I'm back from a brand that sells model-car and hobby-robot parts online. They want a waterproof metal-gear servo in the standard size, 100,000 a year, to steer cars and move small robot joints. Three things send their present ones back: stripped gears, water inside, and buyers who twist the horn by hand before the power is on.

What it has to do:
- Stall torque of 20 kg cm at 7.4 V, and hold 2.6 kg hung on a 25 mm horn.
- 60 degrees in 0.18 s or less, unloaded at 7.4 V. No more than 1 degree of play at the horn.
- 180 degrees of travel for pulses of 500 to 2500 microseconds. Turning it by hand to either end must do no harm.
- Supply of 4.8 to 8.4 V. The plug allows 3 A at most.
- IP54: rain, mud and splashes, not diving.

What it has to fit:
- A frame opening of 40.5 x 20.5 mm, with four mounting screws on 49 x 10 mm.
- No more than 52 mm tall, shaft included, and no more than 70 g.
- Horns with a 25-tooth spline, 5.9 mm over the teeth, held by an M3 x 6 screw.
- A 300 mm lead with the usual three-way socket, 2.54 mm pitch, for 0.64 mm square pins.

It goes out by post and must survive a 1 m drop in its padded bag. The brand also wants to open returned units with one ordinary screwdriver, check gears and electronics, close them and sell them again.

On our side: we make small geared drives. Our moulds for plastics open and shut in one line, without slides, and assembly is by hand at the bench.

## Design

**What 20 kg cm means in a 20 mm case**

20 kg cm is 1.96 N m, or 78 N at the end of a 25 mm horn. The hung weight asks for 2.6 x 9.81 x 0.025 = 0.64 N m, about a third of that. So there are two load cases: a stall that lasts seconds, and a third of it held for long.

A brushed motor of 16 x 20 mm is about the largest that stands upright in this width. It gives 10 mN m at 3 A and runs at 18,000 rpm on 7.4 V. In a stall it turns 7.4 x 3 = 22 W into heat. Holding the weight takes about 1 A through 2.5 ohms, so 2.5 W.

**Four stages folded back over the motor**

The fuse's 0.05 ohm leaves a stalled motor 7.4 / (2.47 + 0.05) = 2.94 A, so 9.8 mN m. With an estimated 0.724 efficiency, the gears must reduce by about 276. Tooth counts of 9:50, 11:47, 9:34 and 10:31 give 278. That makes 0.0098 x 278 x 0.724 = 1.97 N m, and 18,000 / 278 = 65 rpm, or 60 degrees in 0.15 s. With 49 teeth on wheel 1 it would be 1.93 N m, too little. Profile shift fits the fiftieth into the same 14.95 mm.

Three stages don't fit. With the last kept at 3.1, the others need 9.4 each: an 85-tooth wheel, 25.5 mm across even at module 0.3. Four stages in a row don't fit either. Their centre distances add up to 36.9 mm, and with the end gears the row is 47 mm long, against an opening of 40.5 mm.

So the train runs back and forth. Gears 1 and 3 share a pin 10.65 mm from the output. Gear 2 turns 8.79 mm beyond it, almost exactly over the motor. Wheel 2 is hat-shaped and turns over a post that roofs the motor pinion. A motor lying down would need a right-angle stage at 18,000 rpm, such as bevel gears, whose mesh depends on the motor's axial position. The 52 mm of height makes that unnecessary: the upright motor ends 23 mm over the base, and the shaft's tip is at 45.6 mm.

**Soft and hard teeth**

At stall the output mesh carries 1972 / 8.05 = 245 N. Module 0.5 and a 5.3 mm face keep the brass output wheel at an estimated 315 MPa at its roots, notch included. Half-hard C360 yields near 310. The third mesh carries about 100 N, but has only 2.4 mm of face, so wheel 3 is case-hardened 16MnCr5 like pinions 1 to 3. Wheel 2 sees about 28 N and is brass. Wheel 1 sees 7 N and is aluminium 7075.

Each steel pinion's teeth are turned down at one end and pressed into a matching hole in its wheel, 0.015 mm tight. The teeth then carry the torque, not friction.

Gears 1 and 3 run on a hardened 2 mm pin. If both tooth loads on gear 3, 344 N together, acted at mid-span, the pin would see 344 x 11.7 / 4 / 0.785 = 1,280 MPa. Bearing steel at 60 HRC stands about 2,000.

**A shaft that takes a horn's side load**

The output runs in two ball bearings, 10.25 mm apart. The upper one (6 x 10 x 2.5) is pressed into the top cover. The lower one (6 x 12 x 3) sits on a hollow boss of the gear deck, inside the output gear's underside, so it adds no height.

With the horn's load at mid-spline, the upper bearing carries 81 + 121 = 202 N against a static rating of 218 N. With the link at the shaft's very tip, that margin is gone. The lower one carries at most 250 N of its 295.

The boss sees 250 x 3.2 / 19.6 = 41 MPa at its foot, against about 100 for damp PA6-GF30; its sharp corner and the heat are still to be worked in. The shaft is weakest at the undercut below the spline, 5.2 mm outside and 3 mm inside: 1972 / 24.6 = 80 MPa in shear.

**A hand on the horn**

The potentiometer sits under the output gear. Its split tab is 0.08 mm wider than the gear's slot, so it reads the output without play. It turns 220 degrees. A steel pin in the output gear meets blocks in the cover 95 degrees each side of neutral, before the potentiometer reaches its end. At stall torque the pin presses with 1972 / 5.6 = 352 N. A plain 2.5 mm pin would meet the block on about 4.3 mm², at 82 MPa. That is high for the nylon, which stands about 100 when damp. The face can grow only outward, over the wheel's teeth, as the bearing goes in between the blocks. So the pin has a 4.2 mm head, which the block cups on about 2.85 x 2.5 = 7.1 mm², at 50 MPa.

About 250 N of the force reaches the upper bearing, past its 218 N. The hand's side load can bring that to 250 + 121 = 371 N. The bearing can stay, for 218 / 371 = 0.59, and handbooks allow 0.5 where a ball bearing turns slowly and needn't be quiet. Bearing and stop need a test, with the twist a hand really gives.

**Heat out, water kept out**

In an all-plastic case, 22 W through 1.85 mm of nylon over the can's whole 1,005 mm² needs about 135 K. Aluminium needs less than 1 K. So the middle of the case is an aluminium 6063 sleeve, with a cradle round the motor and 0.15 mm of soft silicone between.

A die-cast sleeve with 1 degree of draft would widen by 0.7 mm over its 20 mm. An extrusion has no draft and needs only its ends milled.

Splitting the case this way gives two seams. Each has a silicone gasket, squeezed from 1.2 to 0.95 mm. The top cover stops on the deck and stands 0.15 mm off the sleeve, so that it always clamps the deck. O-rings seal the shaft and the four case screws, each squeezed by a fifth. A rubber grommet fills a notch at the lower seam, and its passage is a tenth smaller than the lead's cores.

**Three amps and eight wires**

At 8.4 V a stalled motor would draw 3 x 8.4 / 7.4 = 3.4 A, more than the plug allows. A 10 milliohm shunt therefore lets the controller chop the current. The full 3 A then give 2.01 N m, and the loads above rise by 2 %. A resettable fuse on the board cuts a short, or a stall that the program fails to end. It is rated to hold 2 A at room temperature, as a warm case takes about a third of that. The board is 1 mm thick and lies beside the motor on the bottom cover's lip. Three lead cores, two motor wires and three potentiometer wires are soldered to it. The inner wires have slack loops, so the board lifts out while connected.

**Moulds without slides**

Both covers and the deck are PA6-GF30, moulded in two plates. The top cover parts under its lugs. The deck's post needs a side window where the motor pinion meets wheel 1; a core pin that shuts on the cavity leaves it open. At 100,000 a year, gears are turned from bar and hobbed, and bushes and stop pins turned. Motor, potentiometer, bearings, centre pins, screws, O-rings and plug are bought.

**Together and apart at a bench**

The deck, with bushes and potentiometer, drops into the sleeve. Gear 1 is tipped in under the post and the pin pushed through it. The motor comes from below and is screwed on from above. The lower bearing, gear 2, the output gear and gear 3 follow. Two tongues on the deck centre the top cover before the pin and the journal reach their bushes. The servo is then turned over for the lower gasket, soldering, board, grommet and bottom cover. Four cross-head screws hold the case shut, and come out again for service.

**Check against the brief**

- Stall torque: short by at least 1 % once shunt and lead are counted, and to be tested. The calculated 1.97 N m is only 0.01 over the target and rests on the estimated efficiency and on 50 milliohms in the fuse; with about 40 more in shunt and lead it would be 1.94, just under the target. Fuse, bridge and motor wires together may have only 24, or the motor must be stronger. Brass flanks see an estimated 950 to 1,200 MPa then, at least three times their yield, so stall is a short-time rating at best.
- Stripped gears: open. The brass output wheel must become harder, such as 16MnCr5, then be tried with stalls and shocks.
- 2.6 kg on 25 mm: 0.64 N m against 0.66 rated; heating to be tested.
- Speed: 0.15 s against 0.18, without gear drag and the run-up from rest; these are to be worked out, and the servo timed.
- Play: missed at worst. Tooth thinning gives 0.29 degrees, running clearances about as much again, and shafts 0.06 mm too far apart, as the moulded seats' tolerances allow, 0.6: about 1.2 in all. Those tolerances must shrink, and the play be tested.
- Travel: the stops leave room for 180 degrees; the pulse range is to be tested with the controller's program. By hand to the ends: at stall torque the stop bears 352 / 7.1 = 50 MPa; stop and upper bearing are to be tested with a hand's twist.
- Supply and 3 A: to be tested with the controller's program, which must also end a long stall. The fuse is to be tested in a warm case: that it carries 1 A for long and 3 A for the 8 s that the program allows a stall, yet trips in a longer one, and how far its resistance rises meanwhile.
- IP54: to be tested.
- Frame: met for the body, 40 x 20 mm in 40.5 x 20.5. The soft lead boot stands out 5.6 mm and must be eased through first, with the servo tilted; to be tried. Mounting pattern met, 49 x 10 mm.
- Height: met, 45.6 of 52 mm.
- Mass: to be weighed. The pieces come to about 62 g, and wires and board parts to about 5 more, against 70.
- Horn, screw, lead and plug: met, with 25 teeth over 5.9 mm; M3, 6 mm deep; about 307 mm with the plug; 2.54 mm pitch for 0.64 mm pins.
- 1 m drop: to be tested. Screw heads are sunk, but the shaft stands 4.15 mm proud of the cover.
- One screwdriver: met for opening and closing. The screws form their threads in nylon, which limits how often that can be done, and sealing after a reopening is to be tested.

design.py (build123d, millimetres) builds the pieces and their assembly, and ends with product, the parts list, where each made piece names the folder of its shop programs. Its other words: bodies: what moves as one, the first standing still; joins: how the copies of a body hold; joints: a tree, each at 0 in the pose drawn; couples: gears, screws, belts and cables; cables: drawn only; order: each copy with the way it comes from, and how far; show: about six seconds of the product at work; yearly: how many are made in a year; spec: the ratings, loads, sizes and flows of such a product; turn: leaves its place by turning; drives: what moves each axis; tools: tool points with their payload; tolerances: datums, sizes and fits that matter, by piece. Part 1 of 2:

FILE: design.py
"""Waterproof standard-size digital servo: 20 kg cm, 180 degrees, 4.8 to 8.4 V."""
import functools
import math
from collections import namedtuple

from build123d import *


# ---------------------------------------------------------------- case, heights over the base
CASE_L, CASE_W, CASE_R = 40, 20, 1.5
LOWER_SEAM, UPPER_SEAM = 7, 27
SLEEVE_H = UPPER_SEAM - LOWER_SEAM
DRAFT = 0.6  # degrees
INSIDE_R = 0.4  # between the covers' walls and floors
SCREW_X, SCREW_Y = 17.5, 7.5
SCREW_HOLE_D = 2.1
SCREW_SPOTS = [(sx * SCREW_X, sy * SCREW_Y) for sx in (-1, 1) for sy in (-1, 1)]
SPIGOT_L, SPIGOT_W, SPIGOT_R = 37.8, 17.8, 1.2  # the deck and the bottom cover's lip
SPIGOT_PLAY = 0.1
SEAM_GAP = 0.15  # the top cover stops on the deck alone, and so always clamps it; the gasket closes the seam
GASKET_W, GASKET_H, GASKET_ROOM = 0.45, 1.2, 0.95  # squeezed by a fifth, and by 12 to 29 % over the tolerances

# ---------------------------------------------------------------- gear train: 278 to 1
# At stall, with the notch: 315 MPa at the roots of the output mesh, 360 in the case-hardened third and 210 in the second.
Gear = namedtuple("Gear", "module teeth shift tip thinning", defaults=[0.02])
PRESSURE_ANGLE = 20
MOTOR_PINION, WHEEL_1 = Gear(0.3, 9, 0.5, 3.5), Gear(0.3, 50, -0.96, 14.95)  # shifted to fit 50 teeth beside the deck's journal
PINION_1, WHEEL_2 = Gear(0.3, 11, 0.55, 4.15), Gear(0.3, 47, -0.25, 14.55)
PINION_2, WHEEL_3 = Gear(0.4, 9, 0.5, 4.7), Gear(0.4, 34, 0, 14.35)
PINION_3, OUTPUT_WHEEL = Gear(0.5, 10, 0.5, 6.4, 0.01), Gear(0.5, 31, 0.4, 16.85, 0.01)
MESHES = [(PINION_3, OUTPUT_WHEEL), (PINION_2, WHEEL_3), (PINION_1, WHEEL_2), (MOTOR_PINION, WHEEL_1)]
RATIO = math.prod(wheel.teeth / pinion.teeth for pinion, wheel in MESHES)
VOLTS, STALL_AMPS, MOTOR_RPM, MOTOR_STALL = 7.4, 3, 18000, 0.01  # unloaded speed, N m at stall
EFFICIENCY = 0.724  # of the four greased meshes and the shaft seal
FUSE_OHMS = 0.05
STALL_TORQUE = MOTOR_STALL * RATIO * EFFICIENCY / (1 + FUSE_OHMS * STALL_AMPS / VOLTS)


def involute(angle):
    return math.tan(angle) - angle


def centres(pinion, wheel):
    """The centre distance of two shifted gears, from their working pressure angle."""
    count, pressure = pinion.teeth + wheel.teeth, math.radians(PRESSURE_ANGLE)
    working, wanted = pressure, involute(pressure) + 2 * math.tan(pressure) * (pinion.shift + wheel.shift) / count
    for _ in range(6):
        working -= (involute(working) - wanted) / math.tan(working) ** 2
    return round(pinion.module * count / 2 * math.cos(pressure) / math.cos(working), 2)


def root_d(gear):
    return gear.module * (gear.teeth - 2.5 + 2 * gear.shift)


OUTPUT_X = -10.2
CENTRE_X = OUTPUT_X + centres(PINION_3, OUTPUT_WHEEL)
FAR_X = CENTRE_X + centres(PINION_2, WHEEL_3)
MOTOR_X = CENTRE_X + centres(MOTOR_PINION, WHEEL_1)
TRAVEL, STOP_ANGLE = 90, 95  # each way from neutral: commanded, and to the stops

LEAD_IN, BREAK, TOOTH_CHAMFER = 0.3, 0.1, 0.15
END_PLAY = 0.2  # of all that lies between two mouldings
GEAR_GAP = 0.4  # between gears that pass over each other: twice their end play

# ---------------------------------------------------------------- pin and bushes
# Backlash at the output is 0.6 degrees: half from the teeth, half from the running clearances.
PIN_D, CENTRE_PIN_L, PIN_WELL_D = 2, 15.8, 2.3  # the centre pin stands on the motor cradle and ends in a well of the cover
# Pinions 1 and 3 run greased on the pin. The quench moves their bores by 0.002, and the wheel's grip by 0.004.
GEAR_BORE = 2.02  # reamed before hardening, as it is too small to grind after
JOURNAL_D, LOWER_JOURNAL_L, UPPER_JOURNAL_L = 1.98, 1.5, 2.1  # pinion 2 is cut on its own shaft, which turns in two bushes
BUSH_D, BUSH_H, BUSH_FLANGE_D, BUSH_FLANGE_T, BUSH_SEAT_D, BUSH_BOSS_D = 4, 1.5, 5, 0.3, 3.96, 6

# ---------------------------------------------------------------- tolerances of the moulded seats
PILOT_BAND, JOURNAL_BAND, BEARING_SEAT_BAND = [-0.04, 0.04], [-0.05, 0.03], [-0.05, 0.05]  # under and over the diameter
DECK_POSITION, COVER_POSITION = 0.11, 0.13  # diameters of the zones

# ---------------------------------------------------------------- gearbox, levels over the upper seam
DECK_BOTTOM, DECK_T = -4, 1.5
DECK_FLOOR = DECK_BOTTOM + DECK_T
WHEEL_1_T, BRIM_T, WHEEL_3_T, OUTPUT_FACE = 1, 1.5, 2.4, 5.3
HAT_H, CROWN_T, HAT_D, HAT_BORE = 4.9, 1.5, 10.2, 8.5
GEAR_1_Z = DECK_FLOOR + BUSH_FLANGE_T
WHEEL_2_Z = OUTPUT_Z = GEAR_1_Z + WHEEL_1_T + GEAR_GAP
PINION_3_Z = WHEEL_2_Z + BRIM_T + GEAR_GAP
WHEEL_3_Z = PINION_3_Z + OUTPUT_FACE + GEAR_GAP
STUB_PROUD = 0.1  # the ends of pinions 2 and 3, not their wheels, bear on the bushes
GEAR_TOP = WHEEL_3_Z + WHEEL_3_T + STUB_PROUD
PINION_2_Z = WHEEL_2_Z + HAT_H - CROWN_T - STUB_PROUD
PINION_1_H, PINION_2_H, PINION_3_H = PINION_3_Z - GEAR_1_Z, GEAR_TOP - PINION_2_Z, GEAR_TOP - PINION_3_Z
MOTOR_PINION_Z, MOTOR_PINION_H = GEAR_1_Z - GEAR_GAP, 2
STUB_CUT = 0.25  # a pinion's teeth are turned down so far where they key into its wheel
STUB_GRIP, STUB_ROOT_PLAY = 0.015, 0.2  # they are so much thicker than the wheel's splined hole, and free at their roots
STUB_SINK_ANGLE = 120  # the hole's mouth is countersunk
GEAR_1_TILT, GEAR_1_SLIDE = 20, 2.6  # how the edge of wheel 1 is tipped in under the post's head
MOTOR_PINION_BORE, MOTOR_KNURL_D = 1.2, 1.28  # the knurl's crests cut into the drilled bore

# ---------------------------------------------------------------- output gear, levels over the upper seam
# At stall the mesh puts 190 N on the lower bearing and 80 N on the upper, a 25 mm horn up to 60 and 135 N more; they bear 295 and 218 N.
Bearing = namedtuple("Bearing", "bore outside width")
UPPER_BEARING, LOWER_BEARING = Bearing(6, 10, 2.5), Bearing(6, 12, 3)  # open MR106 and MR126
RING_SHARE = 0.28  # of a bearing's section that its inner ring takes
BEARING_GRIP, BEARING_SLIDE = 0.05, 0.01  # each is pressed home in its moulding, and the output gear slides into both
UPPER_BEARING_Z = GEAR_TOP + GEAR_GAP
SHAFT_SHOULDER_D, SHAFT_END_PLAY, OUTPUT_HUB_D = 6.6, 0.15, 14.2
SHAFT_TOP, SPLINE_L, SPLINE_CHAMFER = 18.6, 4.3, 0.4
SPLINE_TEETH, SPLINE_D, SPLINE_ROOT_D = 25, 5.9, 5.3  # the 25T servo horn spline, with 90 degree vees
UNDERCUT_D, UNDERCUT_W = 5.2, 0.6  # where the spline's broaches drop their chips
HORN_THREAD, HORN_PITCH, HORN_DEPTH, HORN_DRILL_DEPTH, HORN_SINK_D = 3, 0.5, 6, 7.5, 3.7  # M3 x 6 horn screw
RELIEF_D, RELIEF_H = 10.5, 0.3  # clears the lower bearing's inner ring and cage
SLOT_L, SLOT_W, SLOT_H = 4.4, 1.5, 1.8  # drives the potentiometer
STOP_RADIUS, STOP_PIN_D, STOP_HEAD_D, STOP_PIN_L, STOP_PIN_SINK = 5.6, 2.5, 4.2, 6, 3
STOP_HOLE_SPARE = 0.3  # the pin is pressed in until its head stops on the wheel, and its hole is so much deeper than its shank
STOP_KNURL_D = 2.56  # over the crests of the straight knurl on its shank
SHAFT_RING_CORD = 1

# ---------------------------------------------------------------- top cover, levels over the upper seam
SHOULDER_H, SHOULDER_END_H, SHOULDER_KINK_X, SHOULDER_BLEND, SHOULDER_EDGE = 11.6, 9.6, 1, 60, 0.3
ROOF_H, ROOF_W, ROOF_FLANK, ROOF_EDGE = 13.1, 17.1, 14, 0.5  # its width at the top, and the slope of its flanks
ROOF_END_X, ROOF_END_SLOPE = 14, 27
ROOF_WALL = 1.2
BOSS_D, BOSS_FOOT_H, BOSS_RIM_D, BOSS_RIM_H = 13, 0.5, 10.4, 1.3
GUTTER_D, GUTTER_H, DRAIN_W = 9.8, 0.85, 1.1
COLLAR_D, COLLAR_H, SHAFT_HOLE_D = 7.9, 1.35, 6.4
BOSS_BLEND, COLLAR_BLEND = 0.4, 0.2
LABEL_X, LABEL_L, LABEL_W, LABEL_T, LABEL_R, LABEL_SINK, LABEL_GAP = 7.15, 10.2, 15.3, 0.2, 0.3, 0.3, 0.15
LUG_SPAN, LUG_W, LUG_Z, LUG_T, LUG_R, LUG_EDGE = 54.5, 18.6, 0.3, 3, 2, 0.2
MOUNT_L, MOUNT_W, MOUNT_D, MOUNT_SLOT = 49, 10, 4.5, 2.3  # standard servo mounting
RIB_W, RIB_H, RIB_FLAT_X, RIB_END_X, RIB_END_H = 1.4, 2, 20.6, 26.1, 0.3
EJECTOR_X, EJECTOR_D, EJECTOR_SINK = 22.4, 3, 0.1
SCREW_BOSS_D, PILOT_D = 3.6, 1.75  # at its mouth
TOWER_D = 12.2  # round the upper bearing
RING_SEAT_D, RING_SEAT_H = 7.6, 1.2
STOP_L, STOP_CUP = 3.2, 1.2  # a solid block cups the pin's head on 7.1 mm2, at 50 MPa in a stall
STOP_CORE_D, STOP_CORE_X, STOP_CORE_Y = 1.4, -6.2, 7.7  # a pin cores it by the side wall, against sink

# ---------------------------------------------------------------- gear deck, levels over the upper seam
RIM_T, RIM_TOP, PAD_D = 0.9, 0.8, 3.8
TONGUE_X, TONGUE_L, TONGUE_TOP = 5.5, 19, 2.6  # they centre the top cover before pin and journal meet its bushes
PEDESTAL_D, PEDESTAL_FLAT, POT_SHAFT_HOLE_D = 7.2, 2.8, 3.4
BRACE_W, BRACE_H, KEEL_W = 2, 1.3, 1.2  # ribs over and under the floor, from the journal to the rim
POST_D, POST_HEAD_D = 7.8, 5.8
POST_CEILING, POST_TOP = MOTOR_PINION_Z + MOTOR_PINION_H + GEAR_GAP, PINION_2_Z - BUSH_FLANGE_T
POST_WINDOW_X = CENTRE_X + WHEEL_1.tip / 2 + 0.25
MOTOR_PILOT_PLAY, MOTOR_SCREW_HOLE_D = 0.02, 1.8
POT_FACE_Z, POT_HUB_D, POT_BOSS_D, POT_PILOT_D, POT_PILOT_H = -6.4, 7.6, 3.3, 1.3, 3.8

# ---------------------------------------------------------------- middle case
SLEEVE_WALL, CRADLE_WALL, CRADLE_BORE, HORN_ANGLE, CHANNEL_D, PROFILE_R = 1.7, 1.2, 16.3, 48, 2.4, 0.4
SEAM_LIP = 0.45
TOP_REBATE, BOTTOM_REBATE = -DECK_BOTTOM, 2.2

# ---------------------------------------------------------------- bottom cover
BASE_CHAMFER = 1.1
RECESS_SIZE, RECESS_R, RECESS_H = 4.6, 1.8, 1.5
GATE_DIMPLE_D, GATE_D, GATE_SINK, GATE_PIP = 2, 1.2, 0.35, 0.15
BASE_FLOOR, BASE_LIP, BASE_BOSS_D = 1.4, 0.75, 4.2
RING_CORD, RING_GROOVE_D, RING_GROOVE_H = 0.5, 2.6, 0.7  # squeezed by a fifth onto each screw's plain shank
SCREW_D, SCREW_L, SCREW_SHANK_D, SCREW_THREAD_L, SCREW_PITCH = 2, 32, 1.8, 8, 0.6
HEAD_D, HEAD_H, CROSS_L, CROSS_W, CROSS_H = 3.5, 1.4, 2.1, 0.5, 1

# ---------------------------------------------------------------- lead
LEAD_Z, WIRE_D = 4.7, 1.4
BOOT_L, BOOT_TIP, BOOT_ROOT = 5.6, (5.4, 2.8), (5.9, 3.2)
FLANGE_T, FLANGE_W, FLANGE_H, FLANGE_GAP = 1.1, 6.6, 3.8, 0.3
NECK_W, NECK_BOTTOM, KEEPER_T = 5.6, 3.2, 0.9
NECK_SQUEEZE, PASSAGE_D = 0.2, 1.25  # the case squeezes the neck on all four sides, and the neck the cores
GROMMET_R = 0.5
PLUG_L, PLUG_W, PLUG_H, PLUG_PITCH, PLUG_PIN = 14, 7.8, 2.5, 2.54, 0.64  # JR socket for 0.64 square pins
PLUG_BACK_L, PLUG_STEP, PLUG_KEY, PLUG_MOUTH = 4.8, 0.15, 0.6, 1.4
PLUG_WINDOW, PLUG_FINGER, PLUG_CELL, PLUG_CELL_L = (5.6, 10.6, 2), (3.2, 1.4), 1.7, 13
BARREL_X = 1  # the cores end in the contacts' crimp barrels
COIL_X, COIL_Y, COIL_R, COIL_TURNS, COIL_PITCH = -68, 3.5, 18, 2, -4.7  # the rest of the 300 mm lead
PLUG_X, PLUG_Y = COIL_X - COIL_R, COIL_Y + COIL_TURNS * COIL_PITCH

# ---------------------------------------------------------------- motor, potentiometer and board
MOTOR_D, MOTOR_L, MOTOR_BOSS_D, MOTOR_BOSS_H, MOTOR_SHAFT_D = 16, 20, 6, 1.2, 1.2
MOTOR_SHAFT_L = MOTOR_PINION_Z + MOTOR_PINION_H - DECK_BOTTOM
MOTOR_EDGE, SHAFT_PLAY = 0.6, 0.04
MOTOR_TAG_Y, MOTOR_TAG = 5.5, (1.6, 0.4, 1.2)
MOTOR_SCREW_YS, MOTOR_VENT_X, MOTOR_HOLE_H = (-5.75, 5.75), 4.5, 2.2  # two tapped holes and a plain one in its face
MOTOR_SCREW_D, MOTOR_SCREW_PITCH, MOTOR_SCREW_L, MOTOR_SCREW_HEAD_D = 1.6, 0.35, 3, 3.2  # ISO 7045
POT_D, POT_H, POT_EAR_Y, POT_EAR_W, POT_EAR_T, POT_EAR_HOLE_D = 9.8, 3.5, 6.5, 3.2, 0.8, 1.8
POT_BUSH_D, POT_BUSH_H, POT_SHAFT_D, POT_SHAFT_SINK = 4.9, 2.2, 3, 2.5
POT_TAB_W, POT_TAB_H, POT_TAB_SLIT = 1.58, 2.2, 0.4  # the split tab springs into the output gear's slot, without play
POT_TAG, POT_TAG_X, POT_TAG_PITCH = (2, 1, 0.4), 5.4, 2.2
POT_SCREW_D, POT_SCREW_L, POT_SCREW_HEAD_D = 1.6, 4, 3
BOARD_T, BOARD_END_X, BOARD_MOTOR_R, BOARD_NOTCH_D, BOARD_PLAY = 1, 2.5, 8.85, 3.2, 0.3
BOARD_Z = LOWER_SEAM + BOTTOM_REBATE - END_PLAY - BOARD_T
LEAD_PADS = [(-9.9, y) for y in (-2.3, 0, 2.3)]  # signal, supply, ground
MOTOR_PADS = [(0.9, y) for y in (-6.6, 6.6)]
POT_PADS = [(x, -6.9) for x in (-13.7, -11.9, -10.1)]  # 3.3 V, wiper, ground
LEAD_HOLE_D, MOTOR_HOLE_D, POT_HOLE_D = 1, 0.9, 0.6
MOTOR_WIRE_D, POT_WIRE_D = 1, 0.7
MOTOR_LOOP_R, MOTOR_WIRE_RISE = 3, 3.6  # loop of the motor's wires
SLACK_X, SLACK_Y, SLACK_Z, SLACK_R, SLACK_STEP = -5.2, 4.4, 13.2, 3.3, 0.9  # loop of the potentiometer's wires

UP = (Align.CENTER, Align.CENTER, Align.MIN)
DOWN = (Align.CENTER, Align.CENTER, Align.MAX)


def level(z):
    return Plane.XY.offset(z)


def polar(radius, degrees):
    return radius * math.cos(math.radians(degrees)), radius * math.sin(math.radians(degrees))


def tan(degrees):
    return math.tan(math.radians(degrees))


# ================================================================ gears
def half_tooth(gear, radius):
    """Half the angle that an involute tooth takes up at this radius, in degrees."""
    pressure, pitch_r = math.radians(PRESSURE_ANGLE), gear.module * gear.teeth / 2
    there = math.acos(min(pitch_r * math.cos(pressure) / radius, 1))
    thickness = gear.module * (math.pi / 2 + 2 * gear.shift * math.tan(pressure)) - gear.thinning
    return math.degrees(thickness / (2 * pitch_r) + involute(pressure) - involute(there))


@functools.cache
def teeth(gear, root_play=0):
    """The outline of a spur gear, with a tooth on +x."""
    tip, root = gear.tip / 2, (root_d(gear) + root_play) / 2
    start = max(gear.module * gear.teeth / 2 * math.cos(math.radians(PRESSURE_ANGLE)), root)
    flank = [(r, half_tooth(gear, r)) for r in (start, (start + tip) / 2, tip)]
    left, right = ([polar(r, side * a) for r, a in flank] for side in (1, -1))
    with BuildSketch(mode=Mode.PRIVATE) as tooth:
        with BuildLine():
            Polyline(left[0], (0, 0), right[0])
            ThreePointArc(*right)
            ThreePointArc(right[2], (tip, 0), left[2])
            ThreePointArc(*left)
        make_face()
    with BuildSketch(mode=Mode.PRIVATE) as outline:
        Circle(root)
        with PolarLocations(0, gear.teeth):
            add(tooth.sketch)
    return outline.sketch


def stub_d(pinion):
    return pinion.tip - 2 * STUB_CUT


def splined_hole(pinion):
    """The hole of a wheel that grips the turned-down teeth of its pinion."""
    return teeth(pinion._replace(tip=stub_d(pinion) - STUB_GRIP, thinning=pinion.thinning + STUB_GRIP), STUB_ROOT_PLAY)


def pinion_teeth(gear, height, stub=0):
    """Turned down from z = 0 up to the shoulder that its wheel stops on; both ends are chamfered to find their way in."""
    tip, foot, beyond = gear.tip / 2, (stub_d(gear) if stub else gear.tip) / 2, gear.tip / 2 + TOOTH_CHAMFER
    with BuildPart(mode=Mode.PRIVATE) as pinion:
        extrude(teeth(gear), height)
        with BuildSketch(Plane.XZ):
            for radius, z, way in ((foot, 0, 1), (tip, height, -1)):
                Polygon((radius - TOOTH_CHAMFER, z), (beyond, z), (beyond, z + way * (beyond - radius + TOOTH_CHAMFER)), align=None)
            if stub:
                with Locations((foot, 0)):
                    Rectangle(beyond - foot, stub, align=Align.MIN)
        revolve(axis=Axis.Z, mode=Mode.SUBTRACT)
    return pinion.part


def bored_pinion(gear, height, stub, bore):
    with BuildPart() as pinion:
        add(pinion_teeth(gear, height, stub))
        with Locations(Plane.XY.reverse()):
            CounterSinkHole(bore / 2, bore / 2 + BREAK, counter_sink_angle=90)
    return pinion.part


PINION_1_STUB, PINION_2_STUB, PINION_3_STUB = WHEEL_1_T, CROWN_T + STUB_PROUD, WHEEL_3_T + STUB_PROUD
PINION_2_L = LOWER_JOURNAL_L + PINION_2_H + UPPER_JOURNAL_L


def make_motor_pinion():
    return bored_pinion(MOTOR_PINION, MOTOR_PINION_H, 0, MOTOR_PINION_BORE)


def make_pinion_1():
    return bored_pinion(PINION_1, PINION_1_H, PINION_1_STUB, GEAR_BORE)


def make_pinion_2():
    """Solid, with a ground journal at each end."""
    with BuildPart() as pinion:
        Cylinder(JOURNAL_D / 2, PINION_2_L, align=UP)
        chamfer(pinion.edges().filter_by(GeomType.CIRCLE), 2 * BREAK)
        with Locations((0, 0, LOWER_JOURNAL_L)):
            add(pinion_teeth(PINION_2, PINION_2_H, PINION_2_STUB))
    return pinion.part


def make_pinion_3():
    return bored_pinion(PINION_3, PINION_3_H, PINION_3_STUB, GEAR_BORE)


def mouth_d(pinion):
    return stub_d(pinion) + BREAK


def stub_seat(pinion, height):
    """The splined hole through a wheel, countersunk on top, where the pinion goes in."""
    with BuildPart(mode=Mode.PRIVATE) as seat:
        extrude(splined_hole(pinion), height)
        with Locations((0, 0, height)):
            Cone(root_d(pinion) / 2, mouth_d(pinion) / 2, (mouth_d(pinion) - root_d(pinion)) / 2 / tan(STUB_SINK_ANGLE / 2), align=DOWN)
    return seat.part


def flat_wheel(gear, thickness, pinion):
    with BuildPart() as wheel:
        extrude(teeth(gear), thickness)
        add(stub_seat(pinion, thickness), mode=Mode.SUBTRACT)
    return wheel.part


def make_wheel_1():
    return flat_wheel(WHEEL_1, WHEEL_1_T, PINION_1)


def make_wheel_2():
    """Hat-shaped: it turns over the post that roofs the motor pinion."""
    with BuildPart() as wheel:
        extrude(teeth(WHEEL_2), BRIM_T)
        Cylinder(HAT_D / 2, HAT_H, align=UP)
        chamfer(wheel.edges().group_by(Axis.Z)[-1], LEAD_IN)
        Cylinder(HAT_BORE / 2, HAT_H - CROWN_T, align=UP, mode=Mode.SUBTRACT)
        add(stub_seat(PINION_2, HAT_H), mode=Mode.SUBTRACT)
    return wheel.part


def make_wheel_3():
    return flat_wheel(WHEEL_3, WHEEL_3_T, PINION_3)


OUTPUT_H, OUTPUT_HUB_H = SHAFT_TOP - OUTPUT_Z, PINION_3_Z - OUTPUT_Z
OUTPUT_WHEEL_TOP = OUTPUT_HUB_H + OUTPUT_FACE
SHOULDER_TOP = UPPER_BEARING_Z - SHAFT_END_PLAY - OUTPUT_Z
SHAFT_D, OUTPUT_SEAT_D = UPPER_BEARING.bore - BEARING_SLIDE, LOWER_BEARING.outside + BEARING_SLIDE
SLOT_Z = LOWER_BEARING.width + RELIEF_H


def make_output_gear():
    """Wheel, journal and horn spline in one piece; z = 0 is the underside of the hub round the lower bearing."""
    journal, spline, seat, neck = SHAFT_D / 2, SPLINE_D / 2, OUTPUT_SEAT_D / 2, UNDERCUT_D / 2
    foot = OUTPUT_H - SPLINE_L
    undercut, core = foot - UNDERCUT_W, (HORN_THREAD - HORN_PITCH) / 2
    with BuildPart() as gear:
        with BuildSketch(Plane.XZ):  # the cone under the spline leads bearing and shaft ring onto the journal
            Polygon((0, 0), (SHAFT_SHOULDER_D / 2, 0), (SHAFT_SHOULDER_D / 2, SHOULDER_TOP), (journal, SHOULDER_TOP),
                    (journal, undercut - journal + neck), (neck, undercut), (neck, foot), (spline, foot),
                    (spline, OUTPUT_H - SPLINE_CHAMFER), (spline - SPLINE_CHAMFER, OUTPUT_H), (0, OUTPUT_H), align=None)
        revolve(axis=Axis.Z)
        with BuildSketch(level(foot)):
            with PolarLocations(SPLINE_ROOT_D / 2, SPLINE_TEETH):
                Polygon((0, 0), (SPLINE_CHAMFER, -SPLINE_CHAMFER), (SPLINE_CHAMFER, SPLINE_CHAMFER), align=None)
        extrude(amount=SPLINE_L, mode=Mode.SUBTRACT)
        Cylinder(OUTPUT_HUB_D / 2, OUTPUT_HUB_H, align=UP)
        with BuildSketch(level(OUTPUT_HUB_H)):
            add(teeth(OUTPUT_WHEEL))
        extrude(amount=OUTPUT_FACE)
        with BuildSketch(Plane.XZ):  # seat of the lower bearing
            Polygon((0, 0), (seat + LEAD_IN, 0), (seat, LEAD_IN), (seat, LOWER_BEARING.width), (RELIEF_D / 2, LOWER_BEARING.width),
                    (RELIEF_D / 2, SLOT_Z), (0, SLOT_Z), align=None)
        revolve(axis=Axis.Z, mode=Mode.SUBTRACT)
        with BuildSketch(level(SLOT_Z)):
            SlotOverall(SLOT_L, SLOT_W)
        extrude(amount=SLOT_H, mode=Mode.SUBTRACT)
        with Locations((-STOP_RADIUS, 0, OUTPUT_WHEEL_TOP)):
            Hole(STOP_PIN_D / 2, STOP_PIN_SINK + STOP_HOLE_SPARE)
        with Locations((0, 0, OUTPUT_H)):
            CounterSinkHole(HORN_THREAD / 2, HORN_SINK_D / 2, HORN_DEPTH, 90)
            Hole(core, HORN_DRILL_DEPTH)
        with Locations((0, 0, OUTPUT_H - HORN_DRILL_DEPTH)):  # the drill's point
            Cone(0, core, core * tan(20), align=DOWN, mode=Mode.SUBTRACT)
    return gear.part


def make_pin_bush():
    """z = 0 is the thrust face of its flange. The centre pin is a push fit in it, and a journal of pinion 2 a running fit."""
    # Its outside has a straight knurl, which holds it in the plastic; drawn smooth
    with BuildPart() as bush:
        Cylinder(BUSH_D / 2, BUSH_FLANGE_T + BUSH_H, align=UP)
        chamfer(bush.edges().sort_by(Axis.Z)[-1], LEAD_IN)
        Cylinder(BUSH_FLANGE_D / 2, BUSH_FLANGE_T, align=UP)
        with Locations(Plane.XY.reverse()):
            CounterSinkHole(PIN_D / 2, PIN_D / 2 + 2 * BREAK, counter_sink_angle=90)
    return bush.part


# ================================================================ top cover
def shoulder_cut(drop):
    """All that lies over the shoulder, which is level at the shaft and falls toward the motor end."""
    fall = (SHOULDER_H - SHOULDER_END_H) / (CASE_L / 2 - SHOULDER_KINK_X)
    top = SHOULDER_H - drop
    with BuildPart(mode=Mode.PRIVATE) as cut:
        with BuildSketch(Plane.XZ) as side:
            Polygon((-CASE_L, top), (SHOULDER_KINK_X, top), (CASE_L, top - fall * (CASE_L - SHOULDER_KINK_X)), (CASE_L, 2 * ROOF_H),
                    (-CASE_L, 2 * ROOF_H), align=None)
            fillet(side.vertices().sort_by(Axis.X)[2], SHOULDER_BLEND)
        extrude(amount=CASE_W, both=True)
    return cut.part


def shoulder_rim(block):
    """The edges between the shoulder and the four walls."""
    shoulder = block.edges().filter_by_position(Axis.Z, SHOULDER_END_H - 2 * ROOF_WALL, ROOF_H)
    return shoulder - shoulder.filter_by(Axis.Y).filter_by_position(Axis.X, -SCREW_X, SCREW_X)


def roof(inset):
    """The raised roof: round about the shaft, with a sloping end."""
    foot, top = SHOULDER_END_H - inset, ROOF_H - inset
    end = ROOF_END_X - inset * tan((90 - ROOF_END_SLOPE) / 2)
    with BuildPart(mode=Mode.PRIVATE) as hump:
        with BuildSketch(level(foot)):
            with Locations((OUTPUT_X + CASE_L / 2, 0)):
                SlotCenterToCenter(CASE_L, ROOF_W + 2 * (ROOF_H - foot) * tan(ROOF_FLANK) - 2 * inset)
        extrude(amount=top - foot, taper=ROOF_FLANK)
        fillet(hump.edges().group_by(Axis.Z)[-1], SHOULDER_EDGE if inset else ROOF_EDGE)
        split(bisect_by=Plane((end, 0, top), z_dir=(1, 0, tan(ROOF_END_SLOPE))), keep=Keep.BOTTOM)
        if not inset:
            slope = hump.faces().filter_by(GeomType.PLANE).sort_by(Axis.X)[-1]
            fillet(slope.edges().sort_by(Axis.Z)[1:], SHOULDER_EDGE)
    return hump.part


@functools.cache
def top_cover_skin():
    lug_top = LUG_Z + LUG_T
    with BuildPart(mode=Mode.PRIVATE) as lugs:
        with BuildSketch(level(LUG_Z)):
            RectangleRounded(LUG_SPAN, LUG_W, LUG_R)
        extrude(amount=LUG_T, taper=DRAFT)
        fillet(lugs.edges().group_by(Axis.Z)[-1], LUG_EDGE)
        with BuildSketch(Plane.XZ):
            rib = [(RIB_END_X, lug_top), (RIB_END_X, lug_top + RIB_END_H), (RIB_FLAT_X, lug_top + RIB_H)]
            Polygon(*rib, *[(-x, z) for x, z in reversed(rib)], align=None)
        extrude(amount=RIB_W / 2, both=True)
        with BuildSketch(level(LUG_Z)):
            with GridLocations(MOUNT_L, MOUNT_W, 2, 2):
                Circle(MOUNT_D / 2)
            with GridLocations(LUG_SPAN, MOUNT_W, 2, 2):
                Rectangle(LUG_SPAN - MOUNT_L, MOUNT_SLOT)
        extrude(amount=LUG_T, mode=Mode.SUBTRACT)
    with BuildPart(mode=Mode.PRIVATE) as skin:
        with BuildSketch(level(SEAM_GAP)):
            RectangleRounded(CASE_L, CASE_W, CASE_R)
        extrude(amount=ROOF_H, taper=DRAFT)
        add(shoulder_cut(0), mode=Mode.SUBTRACT)
        fillet(shoulder_rim(skin.part), SHOULDER_EDGE)
        add(roof(0))
        add(lugs.part)
        with BuildSketch(Plane.XZ) as boss:  # shaft boss: rim, gutter and collar
            with Locations((OUTPUT_X, ROOF_H)):
                Polygon((0, 0), (BOSS_D / 2, 0), (BOSS_D / 2, BOSS_FOOT_H), (BOSS_RIM_D / 2, BOSS_RIM_H), (GUTTER_D / 2, BOSS_RIM_H),
                        (GUTTER_D / 2, GUTTER_H), (COLLAR_D / 2, GUTTER_H), (COLLAR_D / 2, COLLAR_H), (0, COLLAR_H), align=None)
            fillet(boss.vertices().sort_by_distance((OUTPUT_X + BOSS_D / 2, ROOF_H + BOSS_FOOT_H))[0], BOSS_BLEND)
            fillet(boss.vertices().sort_by_distance((OUTPUT_X + COLLAR_D / 2, ROOF_H + COLLAR_H))[0], COLLAR_BLEND)
        revolve(axis=Axis((OUTPUT_X, 0, 0), (0, 0, 1)))
        with BuildSketch(level(ROOF_H + GUTTER_H)):  # four drains through the rim
            with Locations((OUTPUT_X, 0)), PolarLocations((BOSS_D + COLLAR_D) / 4 + LEAD_IN, 4):
                Rectangle((BOSS_D - COLLAR_D) / 2, DRAIN_W)
        extrude(amount=BOSS_RIM_H, mode=Mode.SUBTRACT)
        with Locations((LABEL_X, 0, ROOF_H)):
            Box(LABEL_L + 2 * LABEL_GAP, LABEL_W + 2 * LABEL_GAP, LABEL_SINK, align=DOWN, mode=Mode.SUBTRACT)
    return skin.part


def corner_blocks(diameter):
    """A round boss on each case screw, squared out into its corner."""
    with BuildSketch(mode=Mode.PRIVATE) as blocks:
        reach = CASE_R + diameter
        with GridLocations(2 * SCREW_X - diameter + 2 * reach, 2 * SCREW_Y - diameter + 2 * reach, 2, 2):
            RectangleRounded(2 * reach, 2 * reach, diameter / 2)
    return blocks.sketch


COVER_BUSH_Z, STOP_Z = GEAR_TOP + END_PLAY, OUTPUT_Z + OUTPUT_WHEEL_TOP + LEAD_IN


def travel_stops():
    """Two blocks in the stop pin's path, each grown into its side wall and the roof."""
    back, side = polar(STOP_RADIUS, STOP_ANGLE)
    face_x, inner_y = OUTPUT_X - back + STOP_HEAD_D / 2, side - STOP_CUP
    with BuildPart(mode=Mode.PRIVATE) as stops:
        with BuildSketch(level(STOP_Z)):
            with Locations((face_x - STOP_CUP, inner_y)):
                Rectangle(STOP_CUP + STOP_L, CASE_W / 2, align=Align.MIN)
        extrude(amount=ROOF_H - STOP_Z, taper=-DRAFT)
        with BuildSketch(level(STOP_Z)):
            with Locations((STOP_CORE_X, STOP_CORE_Y)):
                Circle(STOP_CORE_D / 2)
            with Locations((OUTPUT_X - back, side)):
                Circle(STOP_HEAD_D / 2)
            with Locations((CENTRE_X, 0)):  # wheel 3 turns beside the block
                Circle(WHEEL_3.tip / 2 + LEAD_IN)
        extrude(amount=ROOF_H - STOP_Z, taper=DRAFT, mode=Mode.SUBTRACT)
        mirror(about=Plane.XZ)
    return stops.part


@functools.cache
def top_cover_room():
    """The hollow of the top cover with its seats and pilot holes."""
    seat, ring_z = (UPPER_BEARING.outside - BEARING_GRIP) / 2, UPPER_BEARING_Z + UPPER_BEARING.width
    mouth, boss_z = seat + 2 * BREAK, COVER_BUSH_Z + BUSH_FLANGE_T
    with BuildPart(mode=Mode.PRIVATE) as room:
        with BuildSketch():  # the deck's drafted rim leaves it 0.05 of play
            RectangleRounded(SPIGOT_L, SPIGOT_W, SPIGOT_R)
        extrude(amount=ROOF_H, taper=DRAFT)
        add(shoulder_cut(ROOF_WALL), mode=Mode.SUBTRACT)
        fillet(shoulder_rim(room.part), INSIDE_R)
        add(roof(ROOF_WALL))
        with BuildSketch(level(RIM_TOP)):
            add(corner_blocks(SCREW_BOSS_D))
        extrude(amount=ROOF_H, taper=-DRAFT, mode=Mode.SUBTRACT)
        with BuildSketch(level(UPPER_BEARING_Z)):
            with Locations((OUTPUT_X, 0)):
                Circle(TOWER_D / 2)
        extrude(amount=ROOF_H, mode=Mode.SUBTRACT)
        with BuildSketch(level(boss_z)):  # bosses of the two bushes, ribbed to the tower
            with Locations((CENTRE_X, 0), (FAR_X, 0)):
                Circle(BUSH_BOSS_D / 2)
            with Locations(((OUTPUT_X + FAR_X) / 2, 0)):
                Rectangle(FAR_X - OUTPUT_X, RIM_T)
        extrude(amount=ROOF_H, mode=Mode.SUBTRACT)
        add(travel_stops(), mode=Mode.SUBTRACT)
        with BuildSketch(Plane.XZ):  # the bearing's way in between the stops, its seat, the seal's seat and the shaft hole
            with Locations((OUTPUT_X, 0)):
                Polygon((0, STOP_Z), (mouth + (UPPER_BEARING_Z - STOP_Z) * tan(DRAFT), STOP_Z), (mouth, UPPER_BEARING_Z),
                        (seat, UPPER_BEARING_Z + LEAD_IN), (seat, ring_z),
                        (RING_SEAT_D / 2 + BREAK, ring_z), (RING_SEAT_D / 2, ring_z + 2 * BREAK), (RING_SEAT_D / 2, ring_z + RING_SEAT_H),
                        (SHAFT_HOLE_D / 2, ring_z + RING_SEAT_H), (SHAFT_HOLE_D / 2, ROOF_H + COLLAR_H), (0, ROOF_H + COLLAR_H), align=None)
        revolve(axis=Axis((OUTPUT_X, 0, 0), (0, 0, 1)))
        for x, end in ((CENTRE_X, DECK_BOTTOM + CENTRE_PIN_L + END_PLAY), (FAR_X, COVER_BUSH_Z + UPPER_JOURNAL_L + BREAK)):
            with Locations((x, 0, boss_z)):
                Cylinder(BUSH_SEAT_D / 2, BUSH_H + BREAK, align=UP)
                Cylinder(PIN_WELL_D / 2, end - boss_z, align=UP)
        for x, shoulder in ((-SCREW_X, SHOULDER_H), (SCREW_X, SHOULDER_END_H)):  # pilot holes core the bosses up to the wall
            depth = shoulder - ROOF_WALL - RIM_TOP
            with Locations((x, -SCREW_Y, RIM_TOP), (x, SCREW_Y, RIM_TOP)):
                Cone(PILOT_D / 2, PILOT_D / 2 - depth * tan(DRAFT), depth, align=UP)
                Cone(SCREW_HOLE_D / 2, PILOT_D / 2 - BREAK, 3 * LEAD_IN, align=UP)
    return room.part


def make_top_cover():
    with BuildPart() as cover:
        add(top_cover_skin())
        add(top_cover_room(), mode=Mode.SUBTRACT)
        with Locations((-EJECTOR_X, 0, LUG_Z), (EJECTOR_X, 0, LUG_Z)):
            Cylinder(EJECTOR_D / 2, EJECTOR_SINK, align=UP, mode=Mode.SUBTRACT)
    return cover.part


def make_label():
    with BuildPart() as label:
        with BuildSketch():
            RectangleRounded(LABEL_L, LABEL_W, LABEL_R)
        extrude(amount=LABEL_T)
    return label.part


# ================================================================ gear deck
POT_SPOTS = [(OUTPUT_X, -POT_EAR_Y), (OUTPUT_X, POT_EAR_Y)]
MOTOR_SPOTS = [(MOTOR_X, y) for y in MOTOR_SCREW_YS]
MOTOR_PILOT_D, POT_PILOT_BORE = MOTOR_BOSS_D + MOTOR_PILOT_PLAY, POT_BUSH_D + SPIGOT_PLAY
JOURNAL_TOP = OUTPUT_Z + LOWER_BEARING.width


def deck_tray():
    """The floor, the rim with a pad at each case screw, and two tongues."""
    with BuildPart(mode=Mode.PRIVATE) as tray:
        with BuildSketch(level(DECK_FLOOR), mode=Mode.PRIVATE) as plan:
            Rectangle(SPIGOT_L, SPIGOT_W)
        extrude(plan.sketch, -DECK_T)
        extrude(plan.sketch, TONGUE_TOP - DECK_FLOOR, taper=DRAFT)
        chamfer(tray.edges().group_by(Axis.Z)[-1], LEAD_IN)
        with BuildSketch(level(RIM_TOP)):
            Rectangle(CASE_L, CASE_W)
            with Locations((TONGUE_X, 0)):
                Rectangle(TONGUE_L, CASE_W, mode=Mode.SUBTRACT)
        extrude(amount=TONGUE_TOP, mode=Mode.SUBTRACT)
        across = tray.edges().filter_by(Axis.Y).filter_by_position(Axis.Z, RIM_TOP - BREAK, RIM_TOP + BREAK).sort_by(Axis.X)
        chamfer([across[0], across[-1]], LEAD_IN)
        chamfer(tray.edges().group_by(Axis.Z)[0], 2 * BREAK)
        with BuildSketch(level(DECK_FLOOR)):
            Rectangle(SPIGOT_L - 2 * RIM_T, SPIGOT_W - 2 * RIM_T)
            add(corner_blocks(PAD_D), mode=Mode.SUBTRACT)
        extrude(amount=TONGUE_TOP - DECK_FLOOR, taper=-DRAFT, mode=Mode.SUBTRACT)
        with BuildSketch(level(DECK_FLOOR), mode=Mode.PRIVATE) as corners:  # open corners in place of holes
            add(corner_blocks(SCREW_HOLE_D))
        extrude(corners.sketch, -DECK_T, mode=Mode.SUBTRACT)
        extrude(corners.sketch, TONGUE_TOP - DECK_FLOOR, taper=-DRAFT, mode=Mode.SUBTRACT)
    return tray.part


def make_gear_deck():
    journal = (LOWER_BEARING.bore + BEARING_GRIP) / 2
    keel_end = (CASE_L - 2 * SLEEVE_WALL) / 2 - LEAD_IN
    with BuildPart() as deck:
        add(deck_tray())
        with BuildSketch(Plane.XZ):  # hollow journal for the lower bearing, straight to its foot, where wheel 1 passes
            with Locations((OUTPUT_X, 0)):
                Polygon((0, DECK_FLOOR), (journal, DECK_FLOOR), (journal, JOURNAL_TOP - LEAD_IN),
                        (journal - 2 * BREAK, JOURNAL_TOP), (0, JOURNAL_TOP), align=None)
        revolve(axis=Axis((OUTPUT_X, 0, 0), (0, 0, 1)))
        with BuildSketch(level(DECK_FLOOR)):  # the inner ring's shoulder, flattened toward wheel 1
            with Locations((OUTPUT_X, 0)):
                Circle(PEDESTAL_D / 2)
            with Locations((OUTPUT_X + PEDESTAL_FLAT, 0)):
                Rectangle(PEDESTAL_D, PEDESTAL_D, align=(Align.MIN, Align.CENTER), mode=Mode.SUBTRACT)
        extrude(amount=OUTPUT_Z - DECK_FLOOR)
        with BuildSketch(level(DECK_FLOOR)):  # braces
            with Locations((OUTPUT_X, 0)):
                Rectangle(BRACE_W, SPIGOT_W - RIM_T)
                Rectangle(OUTPUT_X + (SPIGOT_L - RIM_T) / 2, BRACE_W, align=(Align.MAX, Align.CENTER))
        extrude(amount=BRACE_H)
        with BuildSketch(level(POT_FACE_Z)):  # keels, which are also the potentiometer's seat
            with Locations((OUTPUT_X, 0)):
                Circle(POT_HUB_D / 2)
                Rectangle(KEEL_W, 2 * POT_EAR_Y)
                Rectangle(2 * (keel_end + OUTPUT_X), KEEL_W)
            with Locations(*POT_SPOTS):
                Circle(POT_BOSS_D / 2)
        extrude(amount=DECK_BOTTOM - POT_FACE_Z, taper=-DRAFT)
        with BuildSketch(level(DECK_FLOOR)):  # post over the motor pinion, open toward wheel 1
            with Locations((MOTOR_X, 0)):
                Circle(POST_D / 2)
            with Locations((POST_WINDOW_X, 0)):
                Rectangle(POST_D, 2 * POST_D, align=(Align.MAX, Align.CENTER), mode=Mode.SUBTRACT)
        extrude(amount=POST_TOP - BUSH_H - DECK_FLOOR, taper=DRAFT)
        with BuildSketch(level(POST_CEILING)):  # its head carries the lower bush of gear 2
            with Locations((FAR_X, 0)):
                Circle(POST_HEAD_D / 2)
        extrude(amount=POST_TOP - POST_CEILING, taper=DRAFT)
        with Locations((CENTRE_X, 0, DECK_FLOOR), (FAR_X, 0, POST_TOP)):
            Cylinder(BUSH_SEAT_D / 2, BUSH_H, align=DOWN, mode=Mode.SUBTRACT)
        with Locations(*MOTOR_SPOTS):
            Hole(MOTOR_SCREW_HOLE_D / 2)
        add(deck_bores(), mode=Mode.SUBTRACT)
    return deck.part


def deck_bores():
    """What is cored from below: the pilots of motor and potentiometer, the rooms of pinion and shaft, and two screw holes."""
    with BuildPart(mode=Mode.PRIVATE) as bores:
        for x, diameter, mouth, seat_top in ((MOTOR_X, MOTOR_PILOT_D, DECK_BOTTOM, DECK_FLOOR), (OUTPUT_X, POT_PILOT_BORE, POT_FACE_Z, DECK_BOTTOM)):
            with Locations((x, 0, mouth)):
                Cylinder(diameter / 2, seat_top - mouth, align=UP)
                Cone(diameter / 2 + LEAD_IN, diameter / 2, LEAD_IN, align=UP)
        for x, diameter, bottom, top in ((MOTOR_X, MOTOR_PILOT_D, DECK_FLOOR, POST_CEILING), (OUTPUT_X, POT_SHAFT_HOLE_D, DECK_BOTTOM, JOURNAL_TOP)):
            with BuildSketch(level(bottom)):
                with Locations((x, 0)):
                    Circle(diameter / 2)
            extrude(amount=top - bottom, taper=DRAFT)
        with Locations(*[(x, y, POT_FACE_Z) for x, y in POT_SPOTS]):
            Cylinder(POT_PILOT_D / 2, POT_PILOT_H, align=UP)
    return bores.part


# ================================================================ middle case
GASKET_SEAT = (CASE_L - 2 * SEAM_LIP, CASE_W - 2 * SEAM_LIP, CASE_R - SEAM_LIP)
SPIGOT_SEAT = (SPIGOT_L + SPIGOT_PLAY, SPIGOT_W + SPIGOT_PLAY, SPIGOT_R)
TOP_GASKET_STEP = GASKET_ROOM - SEAM_GAP


@functools.cache
def sleeve_profile():
    """The extruded section: a motor cradle that opens toward the end wall, and a screw channel in each corner."""
    cradle = CRADLE_BORE / 2 + CRADLE_WALL
    with BuildSketch(mode=Mode.PRIVATE) as voids:
        Rectangle(CASE_L - 2 * SLEEVE_WALL, CASE_W - 2 * SLEEVE_WALL)
        with Locations((MOTOR_X, 0)):
            Circle(cradle, mode=Mode.SUBTRACT)
            Circle(CRADLE_BORE / 2)
        with BuildSketch(mode=Mode.PRIVATE) as mouth:
            Polygon((MOTOR_X, 0), *[(MOTOR_X + x, y) for x, y in (polar(cradle + 1, -HORN_ANGLE), polar(cradle + 1, HORN_ANGLE))], align=None)
            with Locations((CASE_L / 2 - SLEEVE_WALL, 0)):
                Rectangle(CASE_L / 2 - SLEEVE_WALL - MOTOR_X - polar(cradle + 1, HORN_ANGLE)[0], 2 * polar(cradle + 1, HORN_ANGLE)[1],
                          align=(Align.MAX, Align.CENTER))
        add(mouth.sketch)
        with Locations(*SCREW_SPOTS):
            Circle(CHANNEL_D / 2)
        fillet([v for v in voids.vertices() if abs(v.Y) > 1 and v.X > -SCREW_X / 2 and v.X < SCREW_X - CHANNEL_D / 2], PROFILE_R / 2)
    with BuildSketch(mode=Mode.PRIVATE) as profile:
        RectangleRounded(CASE_L, CASE_W, CASE_R)
        add(voids.sketch, mode=Mode.SUBTRACT)
    return profile.sketch


def make_middle_case():
    with BuildPart() as sleeve:
        extrude(sleeve_profile(), SLEEVE_H)
        for z, way, step, rebate in ((0, 1, GASKET_ROOM, BOTTOM_REBATE), (SLEEVE_H, -1, TOP_GASKET_STEP, TOP_REBATE)):
            for seat, depth in ((GASKET_SEAT, step), (SPIGOT_SEAT, rebate)):
                with BuildSketch(level(z)):
                    RectangleRounded(*seat)
                extrude(amount=way * depth, mode=Mode.SUBTRACT)
        with Locations((MOTOR_X, 0, BOTTOM_REBATE)):  # the motor goes in from below
            Cone(CRADLE_BORE / 2 + LEAD_IN, CRADLE_BORE / 2 - LEAD_IN, 2 * LEAD_IN, align=UP, mode=Mode.SUBTRACT)
    return sleeve.part


# ================================================================ bottom cover
BASE_ROOM = (SPIGOT_L - 2 * BASE_LIP, SPIGOT_W - 2 * BASE_LIP)
LIP_TOP = LOWER_SEAM + BOTTOM_REBATE - 2 * END_PLAY


@functools.cache
def bottom_cover_skin():
    """The tray's outside, up to the seam."""
    with BuildPart(mode=Mode.PRIVATE) as skin:
        with BuildSketch(level(LOWER_SEAM)):
            RectangleRounded(CASE_L, CASE_W, CASE_R)
        extrude(amount=-LOWER_SEAM, taper=DRAFT)
        chamfer(skin.edges().group_by(Axis.Z)[0], BASE_CHAMFER)
        with BuildSketch():
            with GridLocations(CASE_L, CASE_W, 2, 2):
                RectangleRounded(2 * RECESS_SIZE, 2 * RECESS_SIZE, RECESS_R)
        extrude(amount=RECESS_H, mode=Mode.SUBTRACT)
        with Locations(*[(x, y, RECESS_H) for x, y in SCREW_SPOTS]):
            Cylinder(RING_GROOVE_D / 2, RING_GROOVE_H, align=UP, mode=Mode.SUBTRACT)
            Cone(RING_GROOVE_D / 2 + BREAK, RING_GROOVE_D / 2, 2 * BREAK, align=UP, mode=Mode.SUBTRACT)
        Cylinder(GATE_DIMPLE_D / 2, GATE_SINK, align=UP, mode=Mode.SUBTRACT)  # a pip in a dimple; the gate itself is on the lip
        with Locations((0, 0, GATE_SINK)):
            Cylinder(GATE_D / 2, GATE_PIP, align=DOWN)
    return skin.part


def make_bottom_cover():
    with BuildPart(mode=Mode.PRIVATE) as room:
        with BuildSketch(level(LIP_TOP)):
            Rectangle(*BASE_ROOM)
            add(corner_blocks(BASE_BOSS_D), mode=Mode.SUBTRACT)
        extrude(amount=BASE_FLOOR - LIP_TOP, taper=DRAFT)
        with BuildSketch():
            with GridLocations(CASE_L, CASE_W, 2, 2):
                RectangleRounded(2 * (RECESS_SIZE + BASE_LIP), 2 * (RECESS_SIZE + BASE_LIP), RECESS_R + BASE_LIP)
        extrude(amount=RECESS_H + BASE_FLOOR, mode=Mode.SUBTRACT)
        fillet(room.edges().group_by(Axis.Z)[0], INSIDE_R)
    with BuildPart() as cover:
        add(bottom_cover_skin())
        with BuildSketch(level(LOWER_SEAM)):  # the lip carries the gasket, and the board on its lower part
            RectangleRounded(SPIGOT_L, SPIGOT_W, SPIGOT_R)
        extrude(amount=LIP_TOP - LOWER_SEAM)
        chamfer(cover.edges().group_by(Axis.Z)[-1], 2 * BREAK)
        with BuildSketch(level(LOWER_SEAM + GASKET_ROOM)):
            add(corner_blocks(SCREW_HOLE_D))
        extrude(amount=BOTTOM_REBATE, mode=Mode.SUBTRACT)
        with Locations((BOARD_END_X + BOARD_PLAY / 2, 0, BOARD_Z)):
            Box(CASE_L, CASE_W, BOARD_T, align=(Align.MAX, Align.CENTER, Align.MIN), mode=Mode.SUBTRACT)
        add(room.part, mode=Mode.SUBTRACT)
        with BuildSketch(level(NECK_BOTTOM + NECK_SQUEEZE)):  # notch for the grommet
            with Locations((-CASE_L / 2, 0)):
                Rectangle(CASE_L - BASE_ROOM[0] + 1, NECK_W - 2 * NECK_SQUEEZE)
        extrude(amount=LIP_TOP, taper=-DRAFT, mode=Mode.SUBTRACT)
        with Locations(*SCREW_SPOTS):
            Hole(SCREW_HOLE_D / 2)
    return cover.part


def make_seam_gasket():
    """A frame with a round bead on each face, midway between spigot and lip; z = 0 is its middle."""
    length, width, radius = ((outer + inner) / 2 for outer, inner in zip(GASKET_SEAT, (SPIGOT_L, SPIGOT_W, SPIGOT_R)))
    with BuildPart() as gasket:
        with BuildSketch(mode=Mode.PRIVATE) as run:
            RectangleRounded(length, width, radius)
        with BuildSketch(Plane.YZ):
            with Locations((width / 2, 0)):
                SlotOverall(GASKET_H, GASKET_W, rotation=90)
        sweep(path=run.sketch.wire())
    return gasket.part


def wire_passage():
    """The flat lead's section, three cores joined by their webs, a tenth small."""
    with BuildSketch(Plane.YZ, mode=Mode.PRIVATE) as passage:
        with GridLocations(WIRE_D, 0, 3, 1):
            Circle(PASSAGE_D / 2)
        Rectangle(2 * WIRE_D, PASSAGE_D / 3)
    return passage.sketch

def make_grommet():
    """x = 0 is the case's end face, z = 0 the lead's axis; the boot points to -x."""
    wall, flange_x = (CASE_L - BASE_ROOM[0]) / 2 + BREAK, -FLANGE_GAP - FLANGE_T
    with BuildPart() as grommet:
        for x, (width, height) in ((-BOOT_L, BOOT_TIP), (flange_x, BOOT_ROOT)):
            with BuildSketch(Plane.YZ.offset(x)):
                RectangleRounded(width, height, GROMMET_R)
        loft()
        with BuildSketch(Plane.YZ.offset(flange_x)):
            RectangleRounded(FLANGE_W, FLANGE_H, GROMMET_R)
        flange = extrude(amount=FLANGE_T, mode=Mode.PRIVATE)
        add(flange.fillet(LEAD_IN, flange.edges().group_by(Axis.X)[0]))
        with BuildSketch(level(NECK_BOTTOM - LEAD_Z)):  # the neck fills the notch up to the seam
            with Locations((-FLANGE_GAP, 0)):
                Rectangle(FLANGE_GAP + wall, NECK_W, align=(Align.MIN, Align.CENTER))
        extrude(amount=LOWER_SEAM - NECK_BOTTOM)
        with Locations((BREAK, 0, LOWER_SEAM - LEAD_Z)):  # pad under the middle case's lip and the gasket
            Box(wall - BREAK, NECK_W, NECK_SQUEEZE, align=(Align.MIN, Align.CENTER, Align.MIN))
        with Locations((wall, 0, LOWER_SEAM - LEAD_Z)):  # inner flange
            Box(KEEPER_T, FLANGE_W + 1, LOWER_SEAM - NECK_BOTTOM + KEEPER_T, align=(Align.MIN, Align.CENTER, Align.MAX))
        extrude(wire_passage(), BOOT_L, both=True, mode=Mode.SUBTRACT)
    return grommet.part


# ================================================================ board
def board_outline():
    with BuildSketch(mode=Mode.PRIVATE) as outline:
        with Locations((BOARD_END_X, 0)):
            Rectangle(BOARD_END_X + (SPIGOT_SEAT[0] - BOARD_PLAY) / 2, SPIGOT_SEAT[1] - BOARD_PLAY, align=(Align.MAX, Align.CENTER))
        with Locations((MOTOR_X, 0)):
            Circle(BOARD_MOTOR_R, mode=Mode.SUBTRACT)
        add(corner_blocks(BOARD_NOTCH_D), mode=Mode.SUBTRACT)
    return outline.sketch


def make_control_board():
    with BuildPart() as board:
        extrude(board_outline(), BOARD_T)
        for pads, diameter in ((LEAD_PADS, LEAD_HOLE_D), (MOTOR_PADS, MOTOR_HOLE_D), (POT_PADS, POT_HOLE_D)):
            with Locations(*pads):
                Hole(diameter / 2)
    return board.part


# ================================================================ bought parts
def make_motor():
    """z = 0 is the front face."""
    with BuildPart() as can:
        Cylinder(MOTOR_D / 2, MOTOR_L, align=DOWN)
        fillet(can.edges().filter_by(GeomType.CIRCLE), MOTOR_EDGE)
        with Locations((0, 0, -MOTOR_L / 2)):  # front and rear bearing bosses
            Cylinder(MOTOR_BOSS_D / 2, MOTOR_L + 2 * MOTOR_BOSS_H)
        chamfer(can.edges().sort_by(Axis.Z)[-1], 2 * BREAK)
        with Locations((0, -MOTOR_TAG_Y, -MOTOR_L), (0, MOTOR_TAG_Y, -MOTOR_L)):
            Box(*MOTOR_TAG, align=DOWN)
        with Locations(*[(0, y) for y in MOTOR_SCREW_YS], (MOTOR_VENT_X, 0)):
            Hole(MOTOR_SCREW_D / 2, MOTOR_HOLE_H)
        Hole((MOTOR_SHAFT_D + SHAFT_PLAY) / 2, MOTOR_L)
    return can.part


def make_motor_shaft():
    with BuildPart() as shaft:
        with Locations((0, 0, MOTOR_SHAFT_L)):
            Cylinder(MOTOR_SHAFT_D / 2, MOTOR_SHAFT_L + MOTOR_L, align=DOWN)
            Cylinder(MOTOR_KNURL_D / 2, MOTOR_PINION_H, align=DOWN)  # a straight knurl, drawn smooth
        chamfer(shaft.edges().sort_by(Axis.Z)[-1], 2 * BREAK)
    return shaft.part


def make_potentiometer():
    """z = 0 is the face of its mounting ears."""
    with BuildPart() as body:
        Cylinder(POT_D / 2, POT_H, align=DOWN)
        with BuildSketch():
            SlotCenterToCenter(2 * POT_EAR_Y, POT_EAR_W, rotation=90)
            with GridLocations(0, 2 * POT_EAR_Y, 1, 2):
                Circle(POT_EAR_HOLE_D / 2, mode=Mode.SUBTRACT)
        extrude(amount=-POT_EAR_T)
        Cylinder(POT_BUSH_D / 2, POT_BUSH_H, align=UP)
        chamfer(body.edges().sort_by(Axis.Z)[-1], LEAD_IN)
        with Locations((POT_TAG_X - POT_TAG[0] / 4, 0, -POT_H)), GridLocations(0, POT_TAG_PITCH, 1, 3):
            Box(*POT_TAG, align=UP)
        Hole((POT_SHAFT_D + SHAFT_PLAY) / 2, POT_SHAFT_SINK)
    return body.part


def make_potentiometer_shaft():
    top = OUTPUT_Z + SLOT_Z + SLOT_H - END_PLAY - POT_FACE_Z
    with BuildPart() as shaft:
        with Locations((0, 0, top)):
            Cylinder(POT_SHAFT_D / 2, top + POT_SHAFT_SINK, align=DOWN)
            with GridLocations(0, POT_TAB_W + POT_SHAFT_D, 1, 2):
                Box(POT_SHAFT_D, POT_SHAFT_D, POT_TAB_H, align=DOWN, mode=Mode.SUBTRACT)
        chamfer(shaft.edges().group_by(Axis.Z)[-1].filter_by(Axis.X), LEAD_IN)
        with Locations((0, 0, top)):
            Box(POT_SHAFT_D, POT_TAB_SLIT, POT_TAB_H, align=DOWN, mode=Mode.SUBTRACT)
    return shaft.part


def make_bearing_ring(bearing, inner):
    split_d = bearing.bore + RING_SHARE * (bearing.outside - bearing.bore)
    bore, outside = (bearing.bore, split_d) if inner else (split_d + BREAK, bearing.outside)
    with BuildPart() as ring:
        with BuildSketch():
            Circle(outside / 2)
            Circle(bore / 2, mode=Mode.SUBTRACT)
        extrude(amount=bearing.width)
        if not inner:
            with BuildSketch(level(0), level(bearing.width)):
                Circle((bearing.outside - split_d + bearing.bore) / 2)
            extrude(amount=LEAD_IN, both=True, mode=Mode.SUBTRACT)
    return ring.part


def make_pin(diameter, length):
    with BuildPart() as pin:
        Cylinder(diameter / 2, length, align=UP)
        chamfer(pin.edges().filter_by(GeomType.CIRCLE), 2 * BREAK)
    return pin.part


def make_stop_pin():
    """z = 0 is the end of its shank; its head stands on the output wheel."""
    with BuildPart() as pin:
        add(make_pin(STOP_PIN_D, STOP_PIN_L))
        with Locations((0, 0, LEAD_IN)):  # a straight knurl, drawn smooth
            Cylinder(STOP_KNURL_D / 2, STOP_PIN_SINK - LEAD_IN, align=UP)
        with Locations((0, 0, STOP_PIN_SINK)):
            add(make_pin(STOP_HEAD_D, STOP_PIN_L - STOP_PIN_SINK))
    return pin.part


def make_o_ring(bore, cord):
    with BuildPart() as ring:
        Torus((bore + cord) / 2, cord / 2)
    return ring.part


def make_screw(d, length, head_d, shank_d, thread_l):
    """Pan head with a cross recess; z = 0 is the head's underside."""
    head_h, scale = HEAD_H * head_d / HEAD_D, head_d / HEAD_D
    with BuildPart() as screw:
        Cylinder(head_d / 2, head_h, align=UP)
        fillet(screw.edges().sort_by(Axis.Z)[-1], 0.6 * head_h)
        Cylinder(shank_d / 2, length, align=DOWN)
        with Locations((0, 0, -length)):
            Cylinder(d / 2, thread_l, align=UP)
        chamfer(screw.edges().sort_by(Axis.Z)[0], d / 4)
        for plane in (Plane.XZ, Plane.YZ):
            with BuildSketch(plane):
                with Locations((0, head_h)):
                    Trapezoid(CROSS_L * scale, CROSS_H * scale, 55, rotation=180, align=(Align.CENTER, Align.MIN))
            extrude(amount=CROSS_W * scale / 2, both=True, mode=Mode.SUBTRACT)
    return screw.part


PLUG_AXIS_Z = PLUG_STEP + PLUG_H / 2
